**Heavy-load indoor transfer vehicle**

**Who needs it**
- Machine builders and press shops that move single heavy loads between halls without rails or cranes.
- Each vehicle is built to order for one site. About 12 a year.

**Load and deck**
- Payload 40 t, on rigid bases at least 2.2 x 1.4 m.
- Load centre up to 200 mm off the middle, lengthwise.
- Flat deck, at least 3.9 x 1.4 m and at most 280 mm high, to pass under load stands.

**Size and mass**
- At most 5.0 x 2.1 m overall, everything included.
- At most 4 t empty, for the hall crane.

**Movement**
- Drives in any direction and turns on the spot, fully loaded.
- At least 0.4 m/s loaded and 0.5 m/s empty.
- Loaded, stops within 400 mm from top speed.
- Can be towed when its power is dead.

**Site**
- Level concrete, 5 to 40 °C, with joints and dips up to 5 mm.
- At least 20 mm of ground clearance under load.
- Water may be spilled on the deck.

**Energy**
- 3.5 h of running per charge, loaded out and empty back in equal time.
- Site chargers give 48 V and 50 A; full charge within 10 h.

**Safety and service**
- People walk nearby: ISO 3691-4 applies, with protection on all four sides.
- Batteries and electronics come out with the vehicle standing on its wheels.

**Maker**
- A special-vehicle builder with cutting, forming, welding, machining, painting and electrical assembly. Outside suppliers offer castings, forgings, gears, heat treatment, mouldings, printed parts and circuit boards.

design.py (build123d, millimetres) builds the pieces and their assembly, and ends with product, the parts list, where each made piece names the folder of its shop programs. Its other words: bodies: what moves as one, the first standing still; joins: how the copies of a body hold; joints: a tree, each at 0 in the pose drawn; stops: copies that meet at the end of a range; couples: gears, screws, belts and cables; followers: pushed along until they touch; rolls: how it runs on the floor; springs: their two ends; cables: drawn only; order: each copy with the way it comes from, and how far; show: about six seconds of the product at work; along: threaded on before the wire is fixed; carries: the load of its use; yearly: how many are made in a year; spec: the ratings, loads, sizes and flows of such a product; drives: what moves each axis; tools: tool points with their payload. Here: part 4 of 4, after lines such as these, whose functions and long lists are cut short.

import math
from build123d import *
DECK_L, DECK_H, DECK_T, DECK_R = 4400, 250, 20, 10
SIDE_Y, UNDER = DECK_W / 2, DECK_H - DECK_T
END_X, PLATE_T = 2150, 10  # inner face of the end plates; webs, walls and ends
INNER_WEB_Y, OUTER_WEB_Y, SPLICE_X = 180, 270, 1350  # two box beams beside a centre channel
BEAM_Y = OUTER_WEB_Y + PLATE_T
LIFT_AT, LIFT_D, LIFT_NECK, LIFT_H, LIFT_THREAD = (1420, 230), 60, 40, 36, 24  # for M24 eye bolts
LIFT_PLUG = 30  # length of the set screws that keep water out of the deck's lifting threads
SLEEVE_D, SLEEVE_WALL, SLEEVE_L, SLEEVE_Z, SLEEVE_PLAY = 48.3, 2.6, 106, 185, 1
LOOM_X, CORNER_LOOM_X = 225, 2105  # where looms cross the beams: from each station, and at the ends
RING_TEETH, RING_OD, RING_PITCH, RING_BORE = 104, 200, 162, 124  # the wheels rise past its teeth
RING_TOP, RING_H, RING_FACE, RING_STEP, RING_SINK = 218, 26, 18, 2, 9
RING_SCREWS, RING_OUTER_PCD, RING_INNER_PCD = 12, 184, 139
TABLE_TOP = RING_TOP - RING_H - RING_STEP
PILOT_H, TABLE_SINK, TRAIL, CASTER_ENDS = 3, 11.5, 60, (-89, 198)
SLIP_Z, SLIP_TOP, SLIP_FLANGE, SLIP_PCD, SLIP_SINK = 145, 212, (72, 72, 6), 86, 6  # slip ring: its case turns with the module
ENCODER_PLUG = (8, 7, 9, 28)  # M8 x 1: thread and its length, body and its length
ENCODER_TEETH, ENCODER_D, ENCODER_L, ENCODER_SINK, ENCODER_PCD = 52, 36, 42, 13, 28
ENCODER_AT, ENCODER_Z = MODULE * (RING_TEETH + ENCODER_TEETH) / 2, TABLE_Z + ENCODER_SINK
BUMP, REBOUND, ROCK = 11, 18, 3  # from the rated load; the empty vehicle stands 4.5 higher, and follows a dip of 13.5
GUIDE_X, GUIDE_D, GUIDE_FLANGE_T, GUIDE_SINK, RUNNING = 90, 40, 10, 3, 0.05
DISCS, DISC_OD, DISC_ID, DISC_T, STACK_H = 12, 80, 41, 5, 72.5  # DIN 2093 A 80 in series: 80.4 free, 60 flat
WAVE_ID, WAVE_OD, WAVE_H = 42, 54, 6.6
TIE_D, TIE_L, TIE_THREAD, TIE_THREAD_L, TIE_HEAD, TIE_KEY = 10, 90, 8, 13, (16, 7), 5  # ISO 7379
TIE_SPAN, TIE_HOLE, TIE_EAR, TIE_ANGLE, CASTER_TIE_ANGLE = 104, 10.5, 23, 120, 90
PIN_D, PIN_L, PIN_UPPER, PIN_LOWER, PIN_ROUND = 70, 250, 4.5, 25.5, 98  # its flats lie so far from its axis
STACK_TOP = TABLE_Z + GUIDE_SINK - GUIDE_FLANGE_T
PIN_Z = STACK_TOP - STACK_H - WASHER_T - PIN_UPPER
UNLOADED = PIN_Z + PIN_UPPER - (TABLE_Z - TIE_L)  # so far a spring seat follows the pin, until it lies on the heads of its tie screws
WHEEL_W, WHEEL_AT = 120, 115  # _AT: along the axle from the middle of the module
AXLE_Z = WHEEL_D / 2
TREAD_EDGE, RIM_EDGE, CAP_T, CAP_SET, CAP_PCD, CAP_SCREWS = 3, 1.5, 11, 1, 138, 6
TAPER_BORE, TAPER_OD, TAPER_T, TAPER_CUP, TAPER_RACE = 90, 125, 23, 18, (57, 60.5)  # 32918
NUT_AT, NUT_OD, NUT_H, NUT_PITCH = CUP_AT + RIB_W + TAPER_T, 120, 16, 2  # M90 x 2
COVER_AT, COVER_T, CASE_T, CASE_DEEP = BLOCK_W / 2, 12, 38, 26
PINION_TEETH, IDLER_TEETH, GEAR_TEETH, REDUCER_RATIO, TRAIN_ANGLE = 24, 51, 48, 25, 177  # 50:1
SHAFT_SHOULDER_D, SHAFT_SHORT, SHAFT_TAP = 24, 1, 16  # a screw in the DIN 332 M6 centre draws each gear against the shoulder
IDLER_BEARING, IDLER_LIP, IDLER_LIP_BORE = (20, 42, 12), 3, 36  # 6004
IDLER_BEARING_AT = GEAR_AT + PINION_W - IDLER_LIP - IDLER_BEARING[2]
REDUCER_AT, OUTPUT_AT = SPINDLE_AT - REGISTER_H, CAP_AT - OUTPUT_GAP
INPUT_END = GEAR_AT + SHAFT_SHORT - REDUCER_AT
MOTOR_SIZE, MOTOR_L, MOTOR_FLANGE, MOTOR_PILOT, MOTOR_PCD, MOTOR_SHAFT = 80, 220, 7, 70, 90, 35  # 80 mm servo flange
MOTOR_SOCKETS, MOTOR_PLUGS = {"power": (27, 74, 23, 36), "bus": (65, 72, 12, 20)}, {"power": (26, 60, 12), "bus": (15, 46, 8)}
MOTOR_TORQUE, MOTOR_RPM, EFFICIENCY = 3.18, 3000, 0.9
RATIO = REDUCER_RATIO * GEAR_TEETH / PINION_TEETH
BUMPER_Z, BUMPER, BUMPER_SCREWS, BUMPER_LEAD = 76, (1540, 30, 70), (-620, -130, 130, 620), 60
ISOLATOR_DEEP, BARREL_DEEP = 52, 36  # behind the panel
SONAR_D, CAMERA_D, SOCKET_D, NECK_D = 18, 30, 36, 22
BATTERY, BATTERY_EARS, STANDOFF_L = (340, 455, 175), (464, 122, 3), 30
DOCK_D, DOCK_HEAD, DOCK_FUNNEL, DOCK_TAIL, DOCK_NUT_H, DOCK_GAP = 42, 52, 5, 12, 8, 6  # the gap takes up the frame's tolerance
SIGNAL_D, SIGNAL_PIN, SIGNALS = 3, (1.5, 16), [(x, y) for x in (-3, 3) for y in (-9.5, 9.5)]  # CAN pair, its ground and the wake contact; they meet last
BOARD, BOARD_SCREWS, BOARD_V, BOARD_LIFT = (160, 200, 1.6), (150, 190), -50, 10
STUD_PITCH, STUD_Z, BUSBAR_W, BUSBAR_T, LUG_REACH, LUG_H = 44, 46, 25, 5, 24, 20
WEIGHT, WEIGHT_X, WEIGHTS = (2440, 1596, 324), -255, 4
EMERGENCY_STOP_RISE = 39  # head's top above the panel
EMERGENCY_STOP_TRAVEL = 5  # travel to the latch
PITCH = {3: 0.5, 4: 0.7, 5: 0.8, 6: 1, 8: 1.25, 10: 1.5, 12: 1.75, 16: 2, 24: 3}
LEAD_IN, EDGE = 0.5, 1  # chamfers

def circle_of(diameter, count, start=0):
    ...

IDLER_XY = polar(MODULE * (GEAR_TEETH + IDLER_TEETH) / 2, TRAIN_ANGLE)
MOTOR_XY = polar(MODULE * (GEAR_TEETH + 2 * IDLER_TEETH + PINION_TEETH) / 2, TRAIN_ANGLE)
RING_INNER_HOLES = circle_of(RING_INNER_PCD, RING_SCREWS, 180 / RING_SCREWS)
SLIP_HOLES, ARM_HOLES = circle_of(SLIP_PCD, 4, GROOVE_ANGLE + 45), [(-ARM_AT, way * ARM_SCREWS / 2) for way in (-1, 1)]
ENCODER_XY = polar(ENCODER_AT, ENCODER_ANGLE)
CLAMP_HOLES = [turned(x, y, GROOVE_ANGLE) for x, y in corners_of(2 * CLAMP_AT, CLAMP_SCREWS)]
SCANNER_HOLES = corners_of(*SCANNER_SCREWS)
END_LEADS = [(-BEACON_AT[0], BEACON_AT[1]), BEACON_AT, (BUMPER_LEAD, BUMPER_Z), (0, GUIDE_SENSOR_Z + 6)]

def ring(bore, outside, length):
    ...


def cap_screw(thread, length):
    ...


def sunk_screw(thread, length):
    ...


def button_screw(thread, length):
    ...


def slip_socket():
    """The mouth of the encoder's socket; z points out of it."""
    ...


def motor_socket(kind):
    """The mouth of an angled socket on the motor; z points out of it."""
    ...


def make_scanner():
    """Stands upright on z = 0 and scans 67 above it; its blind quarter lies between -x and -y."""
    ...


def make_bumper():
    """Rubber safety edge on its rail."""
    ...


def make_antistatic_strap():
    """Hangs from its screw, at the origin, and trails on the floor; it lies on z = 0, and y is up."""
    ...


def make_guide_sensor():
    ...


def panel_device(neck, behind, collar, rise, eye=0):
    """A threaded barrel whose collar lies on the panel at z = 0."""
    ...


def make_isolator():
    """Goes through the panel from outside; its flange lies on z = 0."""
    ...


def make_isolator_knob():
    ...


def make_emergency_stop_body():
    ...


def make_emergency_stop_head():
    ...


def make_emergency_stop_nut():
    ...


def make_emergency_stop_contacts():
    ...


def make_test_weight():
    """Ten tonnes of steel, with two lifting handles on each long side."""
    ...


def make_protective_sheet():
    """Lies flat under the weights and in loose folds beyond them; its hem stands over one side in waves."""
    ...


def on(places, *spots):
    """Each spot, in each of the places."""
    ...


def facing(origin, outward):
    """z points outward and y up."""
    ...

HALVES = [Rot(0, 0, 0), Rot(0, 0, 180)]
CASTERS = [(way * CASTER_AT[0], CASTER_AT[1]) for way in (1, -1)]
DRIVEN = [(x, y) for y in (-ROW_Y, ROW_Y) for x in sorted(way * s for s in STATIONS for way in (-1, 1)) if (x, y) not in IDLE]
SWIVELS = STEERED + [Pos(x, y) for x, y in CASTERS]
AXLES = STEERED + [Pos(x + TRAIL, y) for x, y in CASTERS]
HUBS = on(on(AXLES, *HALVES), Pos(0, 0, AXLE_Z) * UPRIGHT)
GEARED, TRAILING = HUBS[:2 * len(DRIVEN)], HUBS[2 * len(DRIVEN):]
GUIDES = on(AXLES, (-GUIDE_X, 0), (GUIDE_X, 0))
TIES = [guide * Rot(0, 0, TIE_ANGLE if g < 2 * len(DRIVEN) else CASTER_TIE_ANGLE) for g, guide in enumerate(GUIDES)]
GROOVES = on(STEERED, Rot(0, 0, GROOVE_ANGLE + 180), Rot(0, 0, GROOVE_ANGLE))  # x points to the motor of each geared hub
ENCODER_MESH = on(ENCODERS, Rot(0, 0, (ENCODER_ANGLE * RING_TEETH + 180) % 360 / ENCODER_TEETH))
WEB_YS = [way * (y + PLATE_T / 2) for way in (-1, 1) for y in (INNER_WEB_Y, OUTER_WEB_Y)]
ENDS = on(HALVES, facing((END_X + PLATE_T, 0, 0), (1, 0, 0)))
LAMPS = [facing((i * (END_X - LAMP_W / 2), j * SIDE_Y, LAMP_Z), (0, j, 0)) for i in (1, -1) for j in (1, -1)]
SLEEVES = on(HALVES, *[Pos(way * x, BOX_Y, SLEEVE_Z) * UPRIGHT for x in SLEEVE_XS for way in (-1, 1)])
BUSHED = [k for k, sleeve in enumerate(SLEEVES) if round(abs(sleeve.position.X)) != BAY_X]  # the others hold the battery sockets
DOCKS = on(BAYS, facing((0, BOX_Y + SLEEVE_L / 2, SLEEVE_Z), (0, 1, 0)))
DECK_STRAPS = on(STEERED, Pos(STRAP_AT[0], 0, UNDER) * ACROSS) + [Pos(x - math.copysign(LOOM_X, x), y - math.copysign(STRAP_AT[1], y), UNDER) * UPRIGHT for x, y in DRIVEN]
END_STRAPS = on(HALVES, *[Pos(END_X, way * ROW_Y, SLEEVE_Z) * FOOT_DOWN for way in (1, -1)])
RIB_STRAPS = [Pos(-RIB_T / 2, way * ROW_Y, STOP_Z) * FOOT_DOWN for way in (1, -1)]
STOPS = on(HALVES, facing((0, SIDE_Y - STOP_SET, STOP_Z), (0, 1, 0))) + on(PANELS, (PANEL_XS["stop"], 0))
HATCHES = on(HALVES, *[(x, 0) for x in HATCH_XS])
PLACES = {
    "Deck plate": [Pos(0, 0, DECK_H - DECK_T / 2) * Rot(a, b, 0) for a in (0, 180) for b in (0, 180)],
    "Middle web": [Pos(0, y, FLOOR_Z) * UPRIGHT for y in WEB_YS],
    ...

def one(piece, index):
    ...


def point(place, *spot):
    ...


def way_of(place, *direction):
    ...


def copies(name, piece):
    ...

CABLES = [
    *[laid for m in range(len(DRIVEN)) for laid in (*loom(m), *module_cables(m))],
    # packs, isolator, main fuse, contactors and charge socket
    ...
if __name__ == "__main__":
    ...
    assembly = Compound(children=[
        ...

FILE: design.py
        *copies("End lamp screw", cap_screw(5, 30)),  # End lamp screw
        *copies("Laser scanner", make_scanner()),  # Laser scanner
        *copies("Scanner screw", sunk_screw(5, 16)),  # Scanner screw
        *copies("Guide sensor", make_guide_sensor()),  # Guide sensor
        *copies("Sensor screw", cap_screw(5, 12)),  # Sensor screw
        *copies("Bumper edge", make_bumper()),  # Bumper edge
        *copies("Bumper screw", cap_screw(6, 20)),  # Bumper screw
        *copies("Antistatic strap", make_antistatic_strap()),  # Antistatic strap
        *copies("Strap screw", button_screw(5, 12)),  # Strap screw
        *copies("Stop button", make_emergency_stop_body()),  # Stop button
        *copies("Stop button head", make_emergency_stop_head()),  # Stop button head
        *copies("Stop contacts", make_emergency_stop_contacts()),  # Stop contacts
        *copies("Stop button nut", make_emergency_stop_nut()),  # Stop button nut
        *copies("Sonar", panel_device(SONAR_D, BARREL_DEEP, 26, 8, 14)),  # Sonar
        *copies("Sonar nut", ring(SONAR_D, 26, 4)),  # Sonar nut
        *copies("Camera", panel_device(CAMERA_D, BARREL_DEEP, 40, 16, 22)),  # Camera
        *copies("Camera nut", ring(CAMERA_D, 40, 5)),  # Camera nut
        *copies("Isolator", make_isolator()),  # Isolator
        *copies("Isolator knob", make_isolator_knob()),  # Isolator knob
        *copies("Isolator screw", cap_screw(4, 10)),  # Isolator screw
        *copies("Release socket", panel_device(NECK_D, BARREL_DEEP, 30, 8, 16)),  # Release socket
        *copies("Charge socket", panel_device(SOCKET_D, BARREL_DEEP, 50, 24, 30)),  # Charge socket
        *copies("Socket nut", ring(SOCKET_D, 46, 6)),  # Socket nut
        *copies("Start button", panel_device(NECK_D, BARREL_DEEP, 30, 12, 22)),  # Start button
        *copies("Antenna", panel_device(NECK_D, BARREL_DEEP, 48, 24)),  # Antenna
        *copies("Panel nut", ring(NECK_D, 29, 6)),  # Panel nut
        *copies("Protective sheet", make_protective_sheet()),  # Protective sheet
        *copies("Test weight", make_test_weight()),  # Test weight
    ])


# ================================================================ the product
def every(*pieces):
    return [f"{piece}-{n + 1}" for piece in pieces for n in range(len(PLACES[piece]))]


def its(piece, index, each=1):
    """The copies of a piece that belong to module, wheel or end number index, counted from 0."""
    return [f"{piece}-{index * each + n + 1}" for n in range(each)]


def made(name, material, finish):
    return {name: {"folder": name.lower().replace(" ", "_"), "material": material, "finish": finish}}


def bought(name, sold_as, material, finish, grams, *threads, **words):
    return {name: {"bought": sold_as, "material": material, "finish": finish, "grams": grams, **({"threads": list(threads)} if threads else {}), **words}}


def thread(d, start, end, xy=(0, 0), male=False, pitch=None):
    return {"male": male, "d": d, "pitch": pitch or PITCH[d], "from": [*xy, start], "to": [*xy, end]}


S355, S235, C45, ALLOY, GEAR_STEEL = "structural steel S355", "mild steel S235", "steel C45", "alloy steel 42CrMo4", "case-hardening steel 16MnCr5"
RED, GREY, BLACK = "#a81c24 paint", "#6f7173 paint", "blackened steel"
WELDED = ["Deck plate", "Middle web", "End web", "Floor plate", "Diaphragm", "Beam diaphragm", "Rib", "Middle rib", "Bay wall", "Bay floor", "Jamb",
          "End plate", "Corner panel", "Scanner shelf", "Module seat", "Lifting boss", "Hatch ledge"]
SLEWING = "crossed roller slewing bearing 124 x 212 x 28, sealed, outer teeth module 2, static 230 kN axial and 90 kN radial"
MOTOR = "servo motor 80 mm with its own drive, 48 V, 1 kW, 3.18 N m, 3000 rpm, 24 A, CAN, safe torque off, 24 V 12 W spring-applied brake 4 N m, encoder, angled M23 and M12 sockets"
REDUCER = "planetary gearbox 80 mm, two stages, 25:1, 160 N m, 288 peak, 480 in an emergency stop, flange output with six drive pins"
SLIP_RING = "slip ring 68 mm, 2 x 63 A and 8 x 5 A for CAN and 24 V, with torque arm and potted high-flex leads on both sides"
ENCODER, TAPER = "absolute multi-turn encoder 36 x 42 mm, 24 V, CAN, shaft 10", "taper roller bearing 32918, 90 x 125 x 23"
STOP, ISOLATOR = "emergency stop button 22 mm, 40 mm head, twist release, 2 NC", "rotary battery isolator switch 48 V 500 A with front flange, detents at on and off"
SONAR, CAMERA, SOCKET = "ultrasonic sensor M18, 24 V", "navigation camera M30, 24 V", "charge socket 48 V 50 A, touch-proof, with pilot contacts"
DOCK = "floating blind-mate socket 48 V 125 A, keyed, touch-proof, with two sprung power contacts and four for signals, barrel M42 x 1.5"
STANDARD = {
    "Hatch screw": "ISO10642 M10x30", "Panel screw": "ISO7380 M5x12", "Seat screw": "ISO4762 M8x25", "Turntable screw": "ISO4762 M8x25",
    "Slip ring screw": "ISO4762 M5x20", "Arm screw": "ISO7380 M5x10", "Encoder screw": "ISO10642 M3x10", "Pinion set screw": "ISO4026 M4x8", "Post bolt": "ISO4762 M16x140",
    "Keeper screw": "ISO4762 M12x25", "Case dowel": "ISO2338 8x24", "Case screw": "ISO4762 M6x40", "Idler outer ring": "BEARING 6004", "Idler inner ring": "BEARING 6004",
    "Motor screw": "ISO4762 M6x16", "Reducer screw": "ISO4762 M5x16", "Axle bolt": "ISO4762 M12x80", "Caster bolt": "ISO4762 M12x30", "Cap screw": "ISO4762 M6x16",
    "Tray screw": "ISO4762 M6x16", "Unit screw": "ISO4762 M5x12", "Terminal nut": "ISO7040 M8", "Board screw": "ISO4762 M3x6",
    "Lamp screw": "ISO4762 M4x8", "End lamp screw": "ISO4762 M5x30", "Sensor screw": "ISO4762 M5x12", "Bumper screw": "ISO4762 M6x20",
    "Strap screw": "ISO7380 M5x12", "Scanner screw": "ISO10642 M5x16", "Isolator screw": "ISO4762 M4x10", "Clamp screw": "ISO4762 M4x25", "Clamp nut": "ISO4032 M4",
    "Shaft screw": "ISO7380 M6x16",
}
STUD_THREADS = [thread(8, STUD_Z, STUD_Z + 15, (0, way * STUD_PITCH / 2), True) for way in (-1, 1)]
SOCKET_THREADS = [{"male": True, "d": MOTOR_SOCKETS[kind][2], "pitch": 1, "from": point(motor_socket(kind), 0, 0, -nut - 2), "to": point(motor_socket(kind), 0, 0)}
                  for kind, (_, _, nut) in MOTOR_PLUGS.items()]


def neck(d, pitch, deep=BARREL_DEEP):
    return thread(d, -deep, 0, male=True, pitch=pitch)


PIECES = {}

for entry in (
    *[made(name, S355, RED) for name in (*WELDED, "Hatch")],
    *[made(name, S235, RED) for name in ("Post", "Middle post", "Stop bracket", "Post foot", "Cable sleeve", "Cable strap", "Bay door", "Power panel", "Control panel")],
    *[made(name, C45, BLACK) for name in ("Turntable", "Caster plate", "Axle block", "Caster block", "Stop washer", "Spring seat", "Idler pin", "Shaft washer")],
    *[made(name, C45, GREY) for name in ("Gear case", "Gear cover")],
    *[made(name, C45, "#26272a paint") for name in ("Drive cap", "Caster cap")],
    *[made(name, ALLOY, "steel") for name in ("Guide post", "Rocker pin", "Spindle")],
    *[made(name, GEAR_STEEL, "steel") for name in ("Motor pinion", "Idler gear", "Reducer gear")],
    made("Wheel core", C45, "zinc steel"),
    made("Tread", "rubber", "black rubber"),  # hot-cast polyurethane rubber: ISO 1629 AU, NDI-based, 95 Shore A
    made("Keeper", "phosphor bronze", "bronze"),
    made("Encoder pinion", "acetal (POM)", "black plastic"),
    made("Lead clamp", "PA12", "black plastic"),
    made("Tray", "aluminium 5052-H32", "aluminium"),
    made("Busbar", "copper", "copper"),
    made("Controller board", "FR4", "green"),
    *[{name: {"bought": size, "finish": "ground steel" if size.startswith(("BEARING", "ISO2338")) else BLACK}} for name, size in STANDARD.items()],
    {"Door screw": {"bought": "ISO7380 M6x12", "finish": RED}},
    bought("Slewing outer ring", SLEWING, "bearing steel", BLACK, 2300),
    bought("Slewing inner ring", SLEWING, "bearing steel", "ground steel", 1500, *[thread(8, 0, RING_H - RING_STEP, xy) for xy in RING_INNER_HOLES]),
    bought("Slip ring", SLIP_RING, "aluminium", "aluminium", 480, *[thread(5, TABLE_TOP + PILOT_H, TABLE_TOP + PILOT_H + SLIP_FLANGE[2], xy) for xy in SLIP_HOLES],
           {"male": False, "d": ENCODER_PLUG[0], "pitch": 1, "from": point(slip_socket(), 0, 0), "to": point(slip_socket(), 0, 0, -ENCODER_PLUG[1] - EDGE)}),
    bought("Slip ring shaft", SLIP_RING, "stainless steel", "steel", 220),
    bought("Swivel encoder", ENCODER, "aluminium", "black plastic", 130, *[thread(3, 0, -6, xy) for xy in circle_of(ENCODER_PCD, 3)]),
    bought("Encoder shaft", ENCODER, "stainless steel", "steel", 20),
    bought("Encoder plug", "keyed sensor connector M8, 4 poles, 30 V 3 A, moulded on its lead", "brass", "black plastic", 8, thread(ENCODER_PLUG[0], -ENCODER_PLUG[1], 0, male=True, pitch=1)),
    bought("Motor plug", "keyed power cable plug M23, 4 x 30 A, two contacts to a pole, with cable gland", "zinc", "black plastic", 110,
           thread(MOTOR_SOCKETS["power"][2], -MOTOR_PLUGS["power"][2], 0, pitch=1)),
    bought("Bus plug", "keyed bus connector M12, 8 poles, 30 V 2 A, moulded on its lead", "brass", "black plastic", 22, thread(MOTOR_SOCKETS["bus"][2], -MOTOR_PLUGS["bus"][2], 0, pitch=1)),
    bought("Spring stack", "disc spring set, 12 discs DIN 2093 A 80 x 41 x 5 in series, 2250 N/mm, free length 80.4", "spring steel 51CrV4", "phosphated, dark grey", 1750),
    bought("Wave spring", "crest-to-crest wave spring 54 x 42, 17-7PH strip 0.7 thick, 8 turns of 3.5 waves, 23 N/mm, free length 22, solid 5.6", "stainless steel", "steel", 40),
    bought("Tie screw", "shoulder screw 10 x 90, M8, ISO 7379, 12.9", "steel", BLACK, 69, thread(TIE_THREAD, -TIE_L, -TIE_L - TIE_THREAD_L, male=True)),
    bought("Post circlip", "shaft circlip DIN 471 40 x 1.75", "spring steel", BLACK, 6, flexible=True),
    bought("Guide bush", "wrapped composite bush 40 x 44 x 30", "steel, bronze and PTFE", "bronze", 60),
    bought("Rocker bush", "wrapped composite bush 70 x 75 x 30", "steel, bronze and PTFE", "bronze", 130),
    bought("Idler circlip", "bore circlip DIN 472 42 x 1.75", "spring steel", BLACK, 5.4, flexible=True),
    bought("Servo motor", MOTOR, "aluminium", "black paint", 4250, *SOCKET_THREADS),
    bought("Motor shaft", MOTOR, "steel", "steel", 350, thread(6, MOTOR_SHAFT, MOTOR_SHAFT - SHAFT_TAP)),
    bought("Reducer case", REDUCER, "steel", BLACK, 2500),
    bought("Reducer input", REDUCER, "steel", "steel", 280, thread(6, INPUT_END, INPUT_END + SHAFT_TAP)),
    bought("Reducer output", REDUCER, "steel", "steel", 490),
    bought("Reducer dowel", "slotted spring pin ISO 8752 6 x 16, heavy duty, 26.04 kN", "spring steel", "oiled spring steel", 2.1),
    bought("Bearing cup", TAPER, "bearing steel 100Cr6", "ground steel", 220),
    bought("Bearing cone", TAPER, "bearing steel 100Cr6", "ground steel", 600),
    bought("Hub seal", "rotary shaft seal 100 x 125 x 12, type AS, nbr", "rubber NBR", "black rubber", 75),
    bought("Spindle plug", "sealing end cap 80 x 10, steel cup covered in nbr", "rubber NBR", "black rubber", 55),
    bought("Lock nut", "self-locking bearing nut M90 x 2, 120 x 16", "steel", BLACK, 580, thread(TAPER_BORE, 0, NUT_H, pitch=NUT_PITCH)),
    bought("Door standoff", "steel spacer bolt M6, 30 long", "steel", "zinc steel", 21, thread(6, -10, 0, male=True), thread(6, STANDOFF_L, STANDOFF_L - 12)),
    bought("Board standoff", "brass spacer bolt M3, 10 long", "brass", "brass", 2, thread(3, -6, 0, male=True), thread(3, BOARD_LIFT, BOARD_LIFT - 6)),
    bought("Battery", "lithium iron phosphate battery 48 V 90 Ah with protection, thermistor, management on CAN and 125 A fuse, pins dead until docked", "steel", "#2c2f33 paint", 45000),
    bought("Battery socket", DOCK, "PA6", "black plastic", 210, thread(DOCK_D, -SLEEVE_L - DOCK_TAIL, 10 - SLEEVE_L, male=True, pitch=1.5)),
    bought("Battery contact", DOCK, "copper", "silver", 60),
    bought("Battery signal contact", DOCK, "copper", "gold", 7),
    bought("Battery socket nut", "fixing ring M42 x 1.5", "PA6", "black plastic", 7, thread(DOCK_D, 0, DOCK_NUT_H, pitch=1.5)),
    bought("Drive supply", "supply module 48 V 63 A with buffer capacitor, regeneration chopper and bus junction, its branch fused at 2 A for the brakes and 1 A for logic", "aluminium", "#30343a paint", 1100),
    bought("Battery junction", "battery junction box 48 V 500 A with shunt and battery monitor on CAN, a 125 A fused way for each pack and one of 63 A for charging", "PC", "grey plastic", 1400),
    bought("Navigation computer", "fanless navigation computer 24 V 40 W", "aluminium", "aluminium", 1400),
    bought("Fuse block", "fused distribution block 48 V, 10 x 63 A and 1 x 20 A, with inrush limiter", "PC", "grey plastic", 1300),
    bought("Safety controller", "two-channel safety controller 24 V with speed and ramp monitor, delayed outputs and data port", "PC", "yellow plastic", 500),
    bought("Sensor hub", "safe input and output hub 24 V, 12 ports, one for data", "PBT", "#2b4f8c plastic", 450),
    bought("Main fuse", "main fuse 500 A 80 V in its holder", "PBT", "black plastic", 260, *STUD_THREADS),
    bought("Contactor", "contactor 48 V 500 A, coil 24 V", "PA6", "black plastic", 450, *STUD_THREADS),
    bought("Converter", "DC converter 48 V to 24 V 12.5 A, output fused at 10 A", "aluminium", "aluminium", 450),
    bought("Brake converter", "DC converter 48 V to 24 V 25 A, output fused at 20 A", "aluminium", "aluminium", 450),
    bought("Inertial unit", "inertial measuring unit 24 V", "aluminium", "#c8641e paint", 250),
    bought("Wireless link", "wireless link 24 V with two-channel radio stop", "aluminium", "#30343a paint", 300),
    bought("Corner lamp", "LED signal lamp 24 V 3 W, amber", "PC", "#ffb400 plastic", 150),
    bought("End lamp", "LED signal lamp 24 V 3 W, green", "PC", "#9fd07a plastic", 140),
    bought("Laser scanner", "safety laser scanner 80 x 80 x 95, 24 V 6 W, PL d, 270 degrees, 5 m, with switched fields", "aluminium", "black paint", 800,
           *[thread(5, 0, 8, xy) for xy in SCANNER_HOLES]),
    bought("Guide sensor", "magnetic guide sensor 24 V", "aluminium", "black paint", 220),
    bought("Bumper edge", "safety edge 1540 x 30 x 70 on its rail, 24 V", "aluminium", "black rubber", 2100, *[thread(6, 0, 12, (x, 0)) for x in BUMPER_SCREWS]),
    bought("Antistatic strap", "antistatic strap 25 x 3, conductive rubber", "rubber", "black rubber", 10),
    bought("Sleeve bush", "push-in end bush for pipe 48.3 x 2.6", "PA6", "black plastic", 5),
    bought("Grommet", "push-in grommet 10 x 6", "rubber NBR", "black rubber", 1),
    bought("Hatch seal", "self-adhesive sealing strip 10 x 4.5, closed-cell EPDM foam", "foam", "black rubber", 10),
    bought("Lifting plug", "set screw M24 x 30, ISO 4026, stainless, set on thread sealing tape", "stainless steel", "steel", 80, thread(LIFT_THREAD, 0, -LIFT_PLUG, male=True)),
    bought("Stop button", STOP, "pa6", "black plastic", 14, thread(NECK_D, -13, -0.5, male=True, pitch=1.5)),
    bought("Stop button head", STOP, "pa6", "red plastic", 14),
    bought("Stop contacts", STOP, "pa6", "grey plastic", 28),
    bought("Stop button nut", STOP, "pa6", "grey plastic", 4, thread(NECK_D, -8.1, -2, pitch=1.5)),
    bought("Cable lug", "angled crimp lug 120 mm2, M8", "copper", "tin", 90),
    bought("Sonar", SONAR, "brass", "nickel", 40, neck(SONAR_D, 1)),
    bought("Sonar nut", "fixing ring M18 x 1", "brass", "nickel", 8, thread(SONAR_D, 0, 4, pitch=1)),
    bought("Camera", CAMERA, "aluminium", "black plastic", 110, neck(CAMERA_D, 1.5)),
    bought("Camera nut", "fixing ring M30 x 1.5", "brass", "nickel", 20, thread(CAMERA_D, 0, 5, pitch=1.5)),
    bought("Isolator", ISOLATOR, "PA6", "black plastic", 420),
    bought("Isolator knob", ISOLATOR, "PA6", "red plastic", 45),
    bought("Release socket", "keyed socket 22 mm, 2 poles, 24 V 30 A, touch-proof, for the hand-held brake release", "brass", "nickel", 45, neck(NECK_D, 1.5)),
    bought("Charge socket", SOCKET, "PA6", "black plastic", 120, neck(SOCKET_D, 1.5)),
    bought("Socket nut", "fixing ring M36 x 1.5", "PA6", "black plastic", 6, thread(SOCKET_D, 0, 6, pitch=1.5)),
    bought("Start button", "start and reset push button 22 mm, 24 V", "PA6", "green plastic", 30, neck(NECK_D, 1.5)),
    bought("Antenna", "puck antenna 2.4 and 5 GHz", "PC", "black plastic", 60, neck(NECK_D, 1.5)),
    bought("Panel nut", "fixing ring M22 x 1.5", "PA6", "grey plastic", 4, thread(NECK_D, 0, 6, pitch=1.5)),
    bought("Protective sheet", "protective sheet 4390 x 1640 x 2", "fabric", "#dedbd0 plastic", 7000, prop=True),
    bought("Test weight", "test weight 10 t", "steel", "#22262a paint", 10_000_000, prop=True),
):
    PIECES.update(entry)

BODIES, JOINS, JOINTS, END_STOPS, COUPLES, FOLLOWERS, SPRINGS, MOTORS = {"frame": []}, [], [], [], [], [], [], []


def hinge(name, base, body, place, spot, axis, **words):
    JOINTS.append({"name": name, "type": "hinge", "on": base, "moves": body, "at": point(place, *spot), "axis": way_of(place, *axis), **words})


def weld(copy, *others):
    # MAG: butt welds, dressed flush, between plates in line, and fillet welds elsewhere; bevels and beads aren't drawn
    JOINS.extend([copy, other, "weld"] for other in others)


def deck_at(x, y):
    return one("Deck plate", 2 * (y < 0) + (x < 0))


def web_at(x, y):
    row = min(range(len(WEB_YS)), key=lambda j: abs(WEB_YS[j] - y))
    return one("Middle web", row) if abs(x) < SPLICE_X else one("End web", 2 * row + (x < 0))


def floor_at(x):
    return one("Floor plate", x < 0)


def spots(piece, *spot):
    """Each copy's name, and where that spot of it lies in plan."""
    return [(copy, *point(place, *(spot or (0, 0)))[:2]) for copy, place in zip(every(piece), PLACES[piece])]


# The frame is one weldment; its cut edges are ground smooth before it is painted.
weld(deck_at(1, 1), deck_at(-1, 1), deck_at(1, -1))
weld(deck_at(-1, -1), deck_at(-1, 1), deck_at(1, -1))
weld(floor_at(1), floor_at(-1))
for copy, x, y in spots("Middle web"):
    weld(copy, deck_at(1, y), deck_at(-1, y), floor_at(1), floor_at(-1))
for copy, x, y in spots("End web", END_X, 0):
    weld(copy, deck_at(x, y), web_at(0, y), floor_at(x), one("End plate", x < 0))
for copy, x, y in spots("Module seat") + spots("Cable strap")[:-len(RIB_STRAPS)] + spots("Lifting boss"):
    weld(copy, one("End plate", x < 0) if abs(x) > CORNER_LOOM_X else deck_at(x, y))
for copy, x, y in spots("Cable strap")[-len(RIB_STRAPS):]:
    weld(copy, one("Middle rib", y < 0))
for copy, x, y in spots("Diaphragm") + spots("Hatch ledge"):
    weld(copy, web_at(x, INNER_WEB_Y), web_at(x, -INNER_WEB_Y))
for copy, x, y in spots("Beam diaphragm") + spots("Cable sleeve"):
    weld(copy, web_at(x, math.copysign(INNER_WEB_Y, y)), web_at(x, math.copysign(OUTER_WEB_Y, y)))
for copy, x, y in spots("Rib", BEAM_Y, 0) + spots("Middle rib", BEAM_Y, 0) + spots("Bay wall"):
    weld(copy, deck_at(x, y), web_at(x, y))
for piece, rib in (("Post", "Rib"), ("Middle post", "Middle rib")):
    for k, (copy, x, y) in enumerate(spots(piece)):
        weld(copy, deck_at(x, y), one(rib, k))
for k, (copy, x, y) in enumerate(spots("Post foot")):
    weld(copy, one("Middle rib", k))
    weld(one("Stop bracket", k), one("Middle post", k))
for k, (copy, x, y) in enumerate(spots("Jamb")):
    weld(copy, deck_at(x, y), one("Bay wall", k))
for k, (copy, x, y) in enumerate(spots("Bay floor")):
    weld(copy, floor_at(x), *its("Bay wall", k, 2))
for copy, x, y in spots("End plate"):
    weld(copy, deck_at(x, 1), deck_at(x, -1), floor_at(x))
for copy, x, y in spots("Corner panel"):
    weld(copy, deck_at(x, y), one("End plate", x < 0))
for copy, x, y in spots("Scanner shelf"):
    weld(copy, one("End plate", x < 0))
JOINS += [[seal, hatch, "glue"] for seal, hatch in zip(every("Hatch seal"), every("Hatch"))]
JOINS += [[bush, one("Cable sleeve", BUSHED[k // 2]), "press"] for k, bush in enumerate(every("Sleeve bush"))]
JOINS += [[grommet, one("End plate", k // len(END_LEADS)), "press"] for k, grommet in enumerate(every("Grommet"))]


def module_pieces(m):
    """Swivel plate and axle block of module m."""
    return (one("Turntable", m), one("Axle block", m)) if m < len(DRIVEN) else (one("Caster plate", m - len(DRIVEN)), one("Caster block", m - len(DRIVEN)))


def hub_pieces(k):
    """Cap and spindle bolts of wheel k."""
    return (one("Drive cap", k), its("Axle bolt", k, 4)) if k < len(GEARED) else (one("Caster cap", k - len(GEARED)), its("Caster bolt", k - len(GEARED), 4))


for m, (swivel, axle) in enumerate(zip(SWIVELS, AXLES)):
    table, slide, beam, (plate, block) = one("turntable", m), one("slide", m), one("axle", m), module_pieces(m)
    BODIES[table] = [plate, one("Slewing inner ring", m), *its("Turntable screw", m, RING_SCREWS), *[c for p in ("Guide post", "Stop washer", "Post circlip", "Post bolt", "Spring stack") for c in its(p, m, 2)]]
    BODIES[table] += [*its("Tie screw", m, 4), *its("Wave spring", m, 2)]
    BODIES[slide] = [one("Rocker pin", m), one("Keeper", m), one("Keeper screw", m), *its("Guide bush", m, 2)]
    BODIES[beam] = [block, *its("Rocker bush", m, 2)]
    hinge(one("swivel", m), "frame", table, swivel, (0, 0, TABLE_TOP), (0, 0, 1))
    JOINTS.append({"name": one("suspension", m), "type": "slide", "on": table, "moves": slide, "at": point(axle, GUIDE_X, 0, PIN_Z), "axis": [0, 0, 1], "range": [-REBOUND, BUMP]})
    hinge(one("rocker", m), slide, beam, axle, (0, 0, PIN_Z), (1, 0, 0), range=[-ROCK, ROCK])  # both follow an uneven floor
    # Wrapped bushes are slit and sold oversize; they are drawn as fitted
    JOINS += [[c, one("Rocker pin", m), "press"] for c in its("Guide bush", m, 2)] + [[c, block, "press"] for c in its("Rocker bush", m, 2)]
    END_STOPS += [{"joint": one("suspension", m), "at": -REBOUND, "between": [one("Rocker pin", m), one("Stop washer", 2 * m)]},
                  {"joint": one("suspension", m), "at": BUMP, "between": [block, plate]},
                  *[{"joint": one("rocker", m), "at": end, "between": [block, one("Keeper", m)]} for end in (-ROCK, ROCK)]]
    for g in (2 * m, 2 * m + 1):
        seat, flat = one("seat", g), PIN_Z + PIN_UPPER
        BODIES[seat] = [one("Spring seat", g)]
        JOINTS.append({"name": seat, "type": "slide", "on": table, "moves": seat, "at": point(TIES[g], TIE_SPAN / 2, 0, flat), "axis": [0, 0, 1], "range": [-UNLOADED, BUMP]})
        FOLLOWERS.append({"joint": seat, "between": [one("Spring seat", g), one("Rocker pin", m)], "toward": -1})
        END_STOPS.append({"joint": seat, "at": -UNLOADED, "between": [one("Spring seat", g), one("Tie screw", 2 * g)]})
        SPRINGS += [{"copy": one("Spring stack", g), "from": [table, point(GUIDES[g], 0, 0, STACK_TOP)], "to": [seat, point(GUIDES[g], 0, 0, STACK_TOP - STACK_H)]},
                    {"copy": one("Wave spring", g), "from": [slide, point(GUIDES[g], 0, 0, flat)], "to": [seat, point(GUIDES[g], 0, 0, flat + WAVE_H)]}]
    if m < len(DRIVEN):
        BODIES[table] += [one("Slip ring", m), *its("Slip ring screw", m, len(SLIP_HOLES)), one("Swivel encoder", m), *its("Encoder screw", m, 3),
                          one("Encoder plug", m), *its("Lead clamp", m, 2), *[c for p in ("Clamp nut", "Clamp screw") for c in its(p, m, len(CLAMP_HOLES))]]
        BODIES[one("encoder", m)] = [one(p, m) for p in ("Encoder shaft", "Encoder pinion", "Pinion set screw")]
        hinge(one("encoder", m), table, one("encoder", m), swivel, (*ENCODER_XY, ENCODER_Z), (0, 0, 1))
        COUPLES.append({"follows": one("encoder", m), "drive": one("swivel", m), "ratio": RING_TEETH / ENCODER_TEETH, "between": [one("Encoder pinion", m), one("Slewing outer ring", m)]})

for k, hub in enumerate(HUBS):
    beam, wheel, core, (cap, bolts) = one("axle", k // 2), one("wheel", k), one("Wheel core", k), hub_pieces(k)
    BODIES[beam] += [one("Spindle", k), one("Lock nut", k), *bolts, *its("Bearing cone", k, 2)]
    BODIES[wheel] = [core, one("Tread", k), one("Hub seal", k), cap, *its("Bearing cup", k, 2), *its("Cap screw", k, CAP_SCREWS)]
    hinge(wheel, beam, wheel, hub, (0, 0, WHEEL_AT + WHEEL_W / 2), (0, 0, 1))
    JOINS += [[one("Tread", k), core, "overmould"], *[[c, core, "press"] for c in (one("Hub seal", k), *its("Bearing cup", k, 2))]]
    if k < len(GEARED):
        sun, idler, rotor = one("reducer", k), one("idler", k), one("motor", k)
        BODIES[beam] += [*[one(p, k) for p in ("Gear cover", "Gear case", "Case dowel", "Idler pin", "Idler inner ring", "Servo motor", "Motor plug", "Bus plug", "Reducer case")],
                         *[c for p in ("Case screw", "Motor screw", "Reducer screw") for c in its(p, k, 4)], *its("Reducer dowel", k, 2)]
        BODIES[wheel].append(one("Reducer output", k))
        BODIES[sun] = [one("Reducer input", k), one("Reducer gear", k), one("Shaft washer", 2 * k + 1), one("Shaft screw", 2 * k + 1)]
        BODIES[idler] = [one("Idler gear", k), one("Idler outer ring", k), one("Idler circlip", k)]
        BODIES[rotor] = [one("Motor shaft", k), one("Motor pinion", k), one("Shaft washer", 2 * k), one("Shaft screw", 2 * k)]
        hinge(sun, beam, sun, hub, (0, 0, REDUCER_AT), (0, 0, 1))
        hinge(idler, beam, idler, hub, (*IDLER_XY, IDLER_BEARING_AT + IDLER_BEARING[2] / 2), (0, 0, 1))
        hinge(rotor, beam, rotor, hub, (*MOTOR_XY, COVER_AT), (0, 0, 1))
        JOINS += [[one(a, k), one(b, k), "press"] for a, b in (("Idler outer ring", "Idler gear"), ("Case dowel", "Gear cover"))]
        JOINS += [[pin, one("Spindle", k), "press"] for pin in its("Reducer dowel", k, 2)]
        COUPLES += [{"follows": sun, "drive": wheel, "ratio": REDUCER_RATIO, "between": [one("Reducer input", k), one("Reducer output", k)], "unit": True},
                    {"follows": idler, "drive": sun, "ratio": -GEAR_TEETH / IDLER_TEETH, "between": [one("Idler gear", k), one("Reducer gear", k)]},
                    {"follows": rotor, "drive": idler, "ratio": -IDLER_TEETH / PINION_TEETH, "between": [one("Motor pinion", k), one("Idler gear", k)]}]
        rated = round(MOTOR_TORQUE * RATIO * EFFICIENCY)
        MOTORS.append({"joint": wheel, "by": [one("Servo motor", k), one("Motor shaft", k)], "rated": rated, "peak": 2 * rated, "speed": round(6 * MOTOR_RPM / RATIO), "brake": True})
    else:
        BODIES[beam].append(one("Spindle plug", k - len(GEARED)))
        JOINS.append([one("Spindle plug", k - len(GEARED)), one("Spindle", k), "press"])

for k, place in enumerate(STOPS):
    BODIES[one("stop", k)] = [one("Stop button head", k)]
    JOINTS.append({"name": one("stop", k), "type": "slide", "on": "frame", "moves": one("stop", k), "at": point(place, 0, 0, EMERGENCY_STOP_RISE),
                   "axis": way_of(place, 0, 0, -1), "range": [0, EMERGENCY_STOP_TRAVEL], "holds_by": [one("Stop button head", k), one("Stop button", k)]})

BODIES["isolator"] = ["Isolator knob-1"]
hinge("isolator", "frame", "isolator", PLACES["Isolator knob"][0], (0, 0, 0), (0, 0, 1), range=[0, 90], holds_by=["Isolator knob-1", "Isolator-1"])

LOAD = ["Protective sheet-1", *every("Test weight")]
JOINS += [[LOAD[0], deck, "rests"] for deck in every("Deck plate")] + [[upper, lower, "rests"] for lower, upper in zip(LOAD, LOAD[1:])]


def put(names, way=None, travel=0, **words):
    return {"put": [names] if isinstance(names, str) else names, **({"from": list(way), "travel": travel} if way else {}), **words}


def group(name, *steps):
    return {"group": name, "steps": list(steps)}


BELOW, ABOVE = (0, 0, -1), (0, 0, 1)


def from_outside(pieces, places, travel, sense=1):
    """One step for each of the places, along its z, with its share of each piece's copies."""
    return [put([c for p in pieces for c in its(p, k, len(PLACES[p]) // len(places))], way_of(place, 0, 0, sense), travel) for k, place in enumerate(places)]


def from_below(names, way):
    """Brought up in a wheel well, and then sideways to its place."""
    return put(names, path=[way, [0, 0, -UNDER]])


SIDES = on(HALVES, facing((0, SIDE_Y, 0), (0, 1, 0)))
FRAME_ORDER = [
    put("Deck plate-1"), *[put(c, BELOW, 30) for c in every("Deck plate")[1:]],
    put(every("Module seat") + every("Cable strap")[:len(DECK_STRAPS)] + every("Lifting boss")[:4], BELOW, 50),
    put(every("Middle web"), BELOW, 200), put(every("End web"), BELOW, 200), put(every("Hatch ledge"), BELOW, 200),
    *from_outside(["Cable sleeve"], SIDES, 140),
    put(every("Diaphragm", "Beam diaphragm", "Rib", "Middle rib", "Bay wall"), BELOW, 200),
    put(every("Jamb"), BELOW, 200), *[put(c, BELOW, 30) for c in every("Floor plate")], put(every("Bay floor"), BELOW, 30),
    *from_outside(["Post"], SIDES, 50),
    *[step for k, side in enumerate(SIDES) for step in (group(one("post", k), put(one("Middle post", k)), put(one("Stop bracket", k), way_of(side, 0, 0, -1), 40)),
                                                        put("@" + one("post", k), way_of(side, 0, 0, 1), 50))],
    put(every("Post foot"), BELOW, 60),
    put(every("End plate"), BELOW, 210), put(every("Corner panel"), BELOW, 210), put(every("Scanner shelf"), BELOW, 30),
    *[put(its("Lifting boss", 2 + e, 2), way_of(end, 0, 0, -1), 30) for e, end in enumerate(ENDS)],
    *[put(copy, way_of(place, 0, -1, 0), 30) for copy, place in zip(every("Cable strap")[len(DECK_STRAPS):], END_STRAPS + RIB_STRAPS)],
]


def axle_order(m):
    """The axle of module m is built on the bench."""
    along, block, steps = way_of(AXLES[m], 1, 0, 0), module_pieces(m)[1], []
    bushes = its("Rocker bush", m, 2)
    steps += [put(block), put(bushes[0], along, 40), put(bushes[1], way_of(AXLES[m], -1, 0, 0), 40),
              group(one("pin", m), put(one("Rocker pin", m)), put(its("Guide bush", m, 2), ABOVE, 60)),
              put("@" + one("pin", m), along, 190), put(one("Keeper", m), ABOVE, 70), put(one("Keeper screw", m), ABOVE, 90)]
    for k in (2 * m, 2 * m + 1):
        out, inward, (cap, bolts) = way_of(HUBS[k], 0, 0, 1), way_of(HUBS[k], 0, 0, -1), hub_pieces(k)
        if k < len(GEARED):
            steps += [
                group(one("idler", k), put(one("Idler gear", k)), put([one("Idler outer ring", k), one("Idler inner ring", k)], inward, 25), put(one("Idler circlip", k), inward, 12)),
                group(one("gearbox", k), put(one("Gear cover", k)), put([one("Case dowel", k), one("Idler pin", k)], out, 20), put("@" + one("idler", k), out, 40),
                      put(one("Gear case", k), out, 45), put(its("Case screw", k, 4), out, 50)),
                put("@" + one("gearbox", k), out, 20),
                group(one("spindle", k), put(one("Spindle", k)),
                      put([one(p, k) for p in ("Reducer case", "Reducer input", "Reducer output")], inward, 125),
                      put(its("Reducer screw", k, 4), inward, 50),  # the bore alone centres the reducer; its dowels go in once it is tight
                      put(its("Reducer dowel", k, 2), inward, 20), put(one("Reducer gear", k), inward, 30),
                      put(one("Shaft washer", 2 * k + 1), inward, 10), put(one("Shaft screw", 2 * k + 1), inward, 25)),
                put("@" + one("spindle", k), out, 50),
                group(one("motor", k), put([one("Servo motor", k), one("Motor shaft", k)]), put(one("Motor pinion", k), out, 40),
                      put(one("Shaft washer", 2 * k), out, 10), put(one("Shaft screw", 2 * k), out, 25)),
                put("@" + one("motor", k), inward, 50), put(its("Motor screw", k, 4), inward, 310)]
        else:
            steps += [group(one("spindle", k), put(one("Spindle", k)), put(one("Spindle plug", k - len(GEARED)), inward, 20)), put("@" + one("spindle", k), out, 15)]
        steps += [
            put(bolts, out, 190),
            group(one("wheel", k), put(one("Wheel core", k)), put(one("Tread", k), in_place="poured"),
                  put([one("Bearing cup", 2 * k), one("Bearing cone", 2 * k)], inward, 45), put(one("Hub seal", k), inward, 20),
                  put([one("Bearing cup", 2 * k + 1), one("Bearing cone", 2 * k + 1)], out, 60)),
            put("@" + one("wheel", k), out, 100), put(one("Lock nut", k), out, 40), put(cap, out, 20), put(its("Cap screw", k, CAP_SCREWS), out, 35)]
    return group(one("axle", m), *steps)


def turntable_order(m):
    return group(one("turntable", m), put(one("Turntable", m)), put([one("Swivel encoder", m), one("Encoder shaft", m)], BELOW, 45),
                 put(its("Encoder screw", m, 3), ABOVE, 30), put(one("Encoder pinion", m), ABOVE, 45), put(one("Pinion set screw", m), way_of(ENCODER_MESH[m], 1, 0, 0), 30))


def sleeve_order(place, outer, inner, travel):
    """What sits on the inner end of a sleeve comes through the nearest hatch."""
    x, outward = place.position.X, math.copysign(1, place.position.Y)
    to_hatch = min((hatch.position.X - x for hatch in HATCHES), key=abs)
    return put(outer, (0, outward, 0), travel), put(inner, path=[[0, -60 * outward, 0], [round(to_hatch), 0, 0], [0, 0, 100]])


def panel_order(e, panel, fronts, backs, *more):
    out, inward = way_of(ENDS[e], 0, 0, 1), way_of(ENDS[e], 0, 0, -1)
    return group(one("panel", e), put(panel), put([one("Stop button", e + 2), one("Stop button head", e + 2), one("Sonar", e), one("Camera", e), one("Release socket", e), *fronts], out, 60),
                 put([one("Stop button nut", e + 2), one("Sonar nut", e), one("Camera nut", e), one("Panel nut", e), *backs], inward, 45), put(one("Stop contacts", e + 2), inward, 15), *more)


ORDER = [
    *FRAME_ORDER,
    *[step for n, k in enumerate(BUSHED) for step in sleeve_order(SLEEVES[k], *its("Sleeve bush", n, 2)[::-1], 15)],
    *[step for k, dock in enumerate(DOCKS) for step in sleeve_order(dock, [one("Battery socket", k), *its("Battery contact", k, 2), *its("Battery signal contact", k, len(SIGNALS))],
                                                                    one("Battery socket nut", k), 650)],
    *from_outside(["Grommet", "Antistatic strap"], ENDS, 15, -1), *from_outside(["Strap screw"], ENDS, 20, -1),
    *from_outside(["End lamp", "Laser scanner", "Guide sensor", "Bumper edge"], ENDS, 60), put(every("Scanner screw"), BELOW, 30),
    *from_outside(["End lamp screw", "Sensor screw"], ENDS, 60),
    *[put([c for c, x in zip(its("Bumper screw", e, 4), BUMPER_SCREWS) if (abs(x) < INNER_WEB_Y) == inner], path=[way_of(end, 0, 0, -160), [0, 0, 200 if inner else -100]])
      for e, end in enumerate(ENDS) for inner in (True, False)],
    *[from_below(its(name, k, each), way_of(lamp, 0, 0, -110)) for name, each in (("Corner lamp", 1), ("Lamp screw", 2)) for k, lamp in enumerate(LAMPS)],
    *[step for k, side in enumerate(SIDES) for step in (
        put([one("Stop button", k), one("Stop button head", k)], way_of(side, 0, 0, 1), 60),
        put(one("Stop button nut", k), path=[way_of(side, 0, 0, -20), [60, 0, 0]]), put(one("Stop contacts", k), path=[way_of(side, 0, 0, -30), [60, 0, 0]]))],
    put(every("Slip ring", "Slip ring shaft"), BELOW, 200), put(every("Arm screw"), BELOW, 200),  # their leads are laid in the open slots
    put(every("Slewing outer ring", "Slewing inner ring"), BELOW, 200), put(every("Seat screw"), BELOW, 200),
    *[step for m in range(len(DRIVEN)) for step in (turntable_order(m), put("@" + one("turntable", m), BELOW, 210))],
    put(every("Caster plate"), BELOW, 200), put(every("Turntable screw", "Slip ring screw"), BELOW, 200),
    *[step for k, groove in enumerate(GROOVES) for step in (group(one("clamp", k), put(one("Lead clamp", k)), put(its("Clamp nut", k, 2), ABOVE, 10)),
                                                            from_below("@" + one("clamp", k), way_of(groove, 60, 0, 0)))],
    put(every("Clamp screw"), BELOW, 200), *from_outside(["Encoder plug"], PLACES["Encoder plug"], 15),
    put(every("Guide post"), BELOW, 160), put(every("Post bolt"), BELOW, 200), put(every("Spring stack"), BELOW, 150), put(every("Spring seat"), BELOW, 90),
    put(every("Tie screw"), BELOW, 170), put(every("Wave spring"), BELOW, 90),  # the tie screws draw the discs up by 3.4
    *[step for m in range(len(AXLES)) for step in (axle_order(m), put("@" + one("axle", m), BELOW, 210))],
    put(every("Stop washer"), BELOW, 60), put(every("Post circlip"), BELOW, 60),
    *[from_below(one(name, k), way_of(place, 0, 0, run)) for name, run in (("Bus plug", 60), ("Motor plug", 50)) for k, place in enumerate(PLACES[name])],
    put(every("Tray"), ABOVE, 220), put(every("Tray screw", "Board standoff"), ABOVE, 230),
    put(every("Drive supply", "Battery junction", "Navigation computer", "Fuse block", "Safety controller", "Sensor hub", "Main fuse", "Contactor", "Converter",
              "Brake converter", "Inertial unit", "Wireless link", "Controller board"), ABOVE, 220),
    put(every("Unit screw", "Board screw", "Busbar", "Cable lug"), ABOVE, 220), put(every("Terminal nut"), ABOVE, 180),
    panel_order(0, "Power panel-1", ["Charge socket-1", "Isolator-1", "Isolator knob-1"], ["Socket nut-1"], put(every("Isolator screw"), (1, 0, 0), 50)),
    panel_order(1, "Control panel-1", ["Start button-1", "Antenna-1"], every("Panel nut")[2:]),
    *[put("@" + one("panel", e), way_of(end, 0, 0, 1), 100) for e, end in enumerate(ENDS)], *from_outside(["Panel screw"], ENDS, 60),
    *[step for pieces, travel in ((["Battery"], 560), (["Door standoff"], 60), (["Bay door"], 40), (["Door screw"], 25)) for step in from_outside(pieces, SIDES, travel)],

    *[step for k in range(len(HATCHES)) for step in (group(one("hatch", k), put(one("Hatch", k)), put(one("Hatch seal", k), ABOVE, 20)), put("@" + one("hatch", k), ABOVE, 30))],
    put(every("Hatch screw"), ABOVE, 45), put(every("Lifting plug"), ABOVE, 45),
    put("Protective sheet-1", ABOVE, 30), *[put(c, ABOVE, 50) for c in every("Test weight")],
]


def steered(angle_of):
    angles = {m: angle_of(*xy) for m, xy in enumerate(DRIVEN + CASTERS)}
    turn = (WHEEL_AT + WHEEL_W / 2) / AXLE_Z
    return {**{one("swivel", m): a for m, a in angles.items()}, **{one("wheel", k): round(-turn * angles[k // 2]) for k in range(len(HUBS))}}


product = {
    "name": "Heavy-load indoor transfer vehicle",
    "yearly": 12,
    "pieces": PIECES,
    "bodies": BODIES,
    "joins": JOINS,
    "joints": JOINTS,
    "stops": END_STOPS,
    "couples": COUPLES,
    "followers": FOLLOWERS,
    "springs": SPRINGS,
    "drives": MOTORS,
    "cables": CABLES,
    "rolls": {"along": [-1, 0, 0], "wheels": [[one("wheel", k), one("Tread", k)] for k in range(len(HUBS))]},
    "tools": [{"on": "Deck plate-2", "at": [WEIGHT_X, 0, DECK_H], "payload_kg": 40_000}],
    "carries": [{"on": every("Deck plate"), "newtons": 392_400}],
    "order": ORDER,
    "show": [
        {"light": True, "seconds": 0.3},
        {"move": {"roll": 900}, "seconds": 1.8},
        {"move": steered(lambda x, y: 90), "seconds": 1.2},
        {"move": steered(lambda x, y: round(math.degrees(math.atan(-x / y)))), "seconds": 1.2},
        {"move": steered(lambda x, y: 0), "seconds": 0.9},
        {"move": {"roll": 0}, "seconds": 1.5},
    ],
    "spec": {"grams": 3_200_000, "volts": 48, "run_hours": 3.5},
}
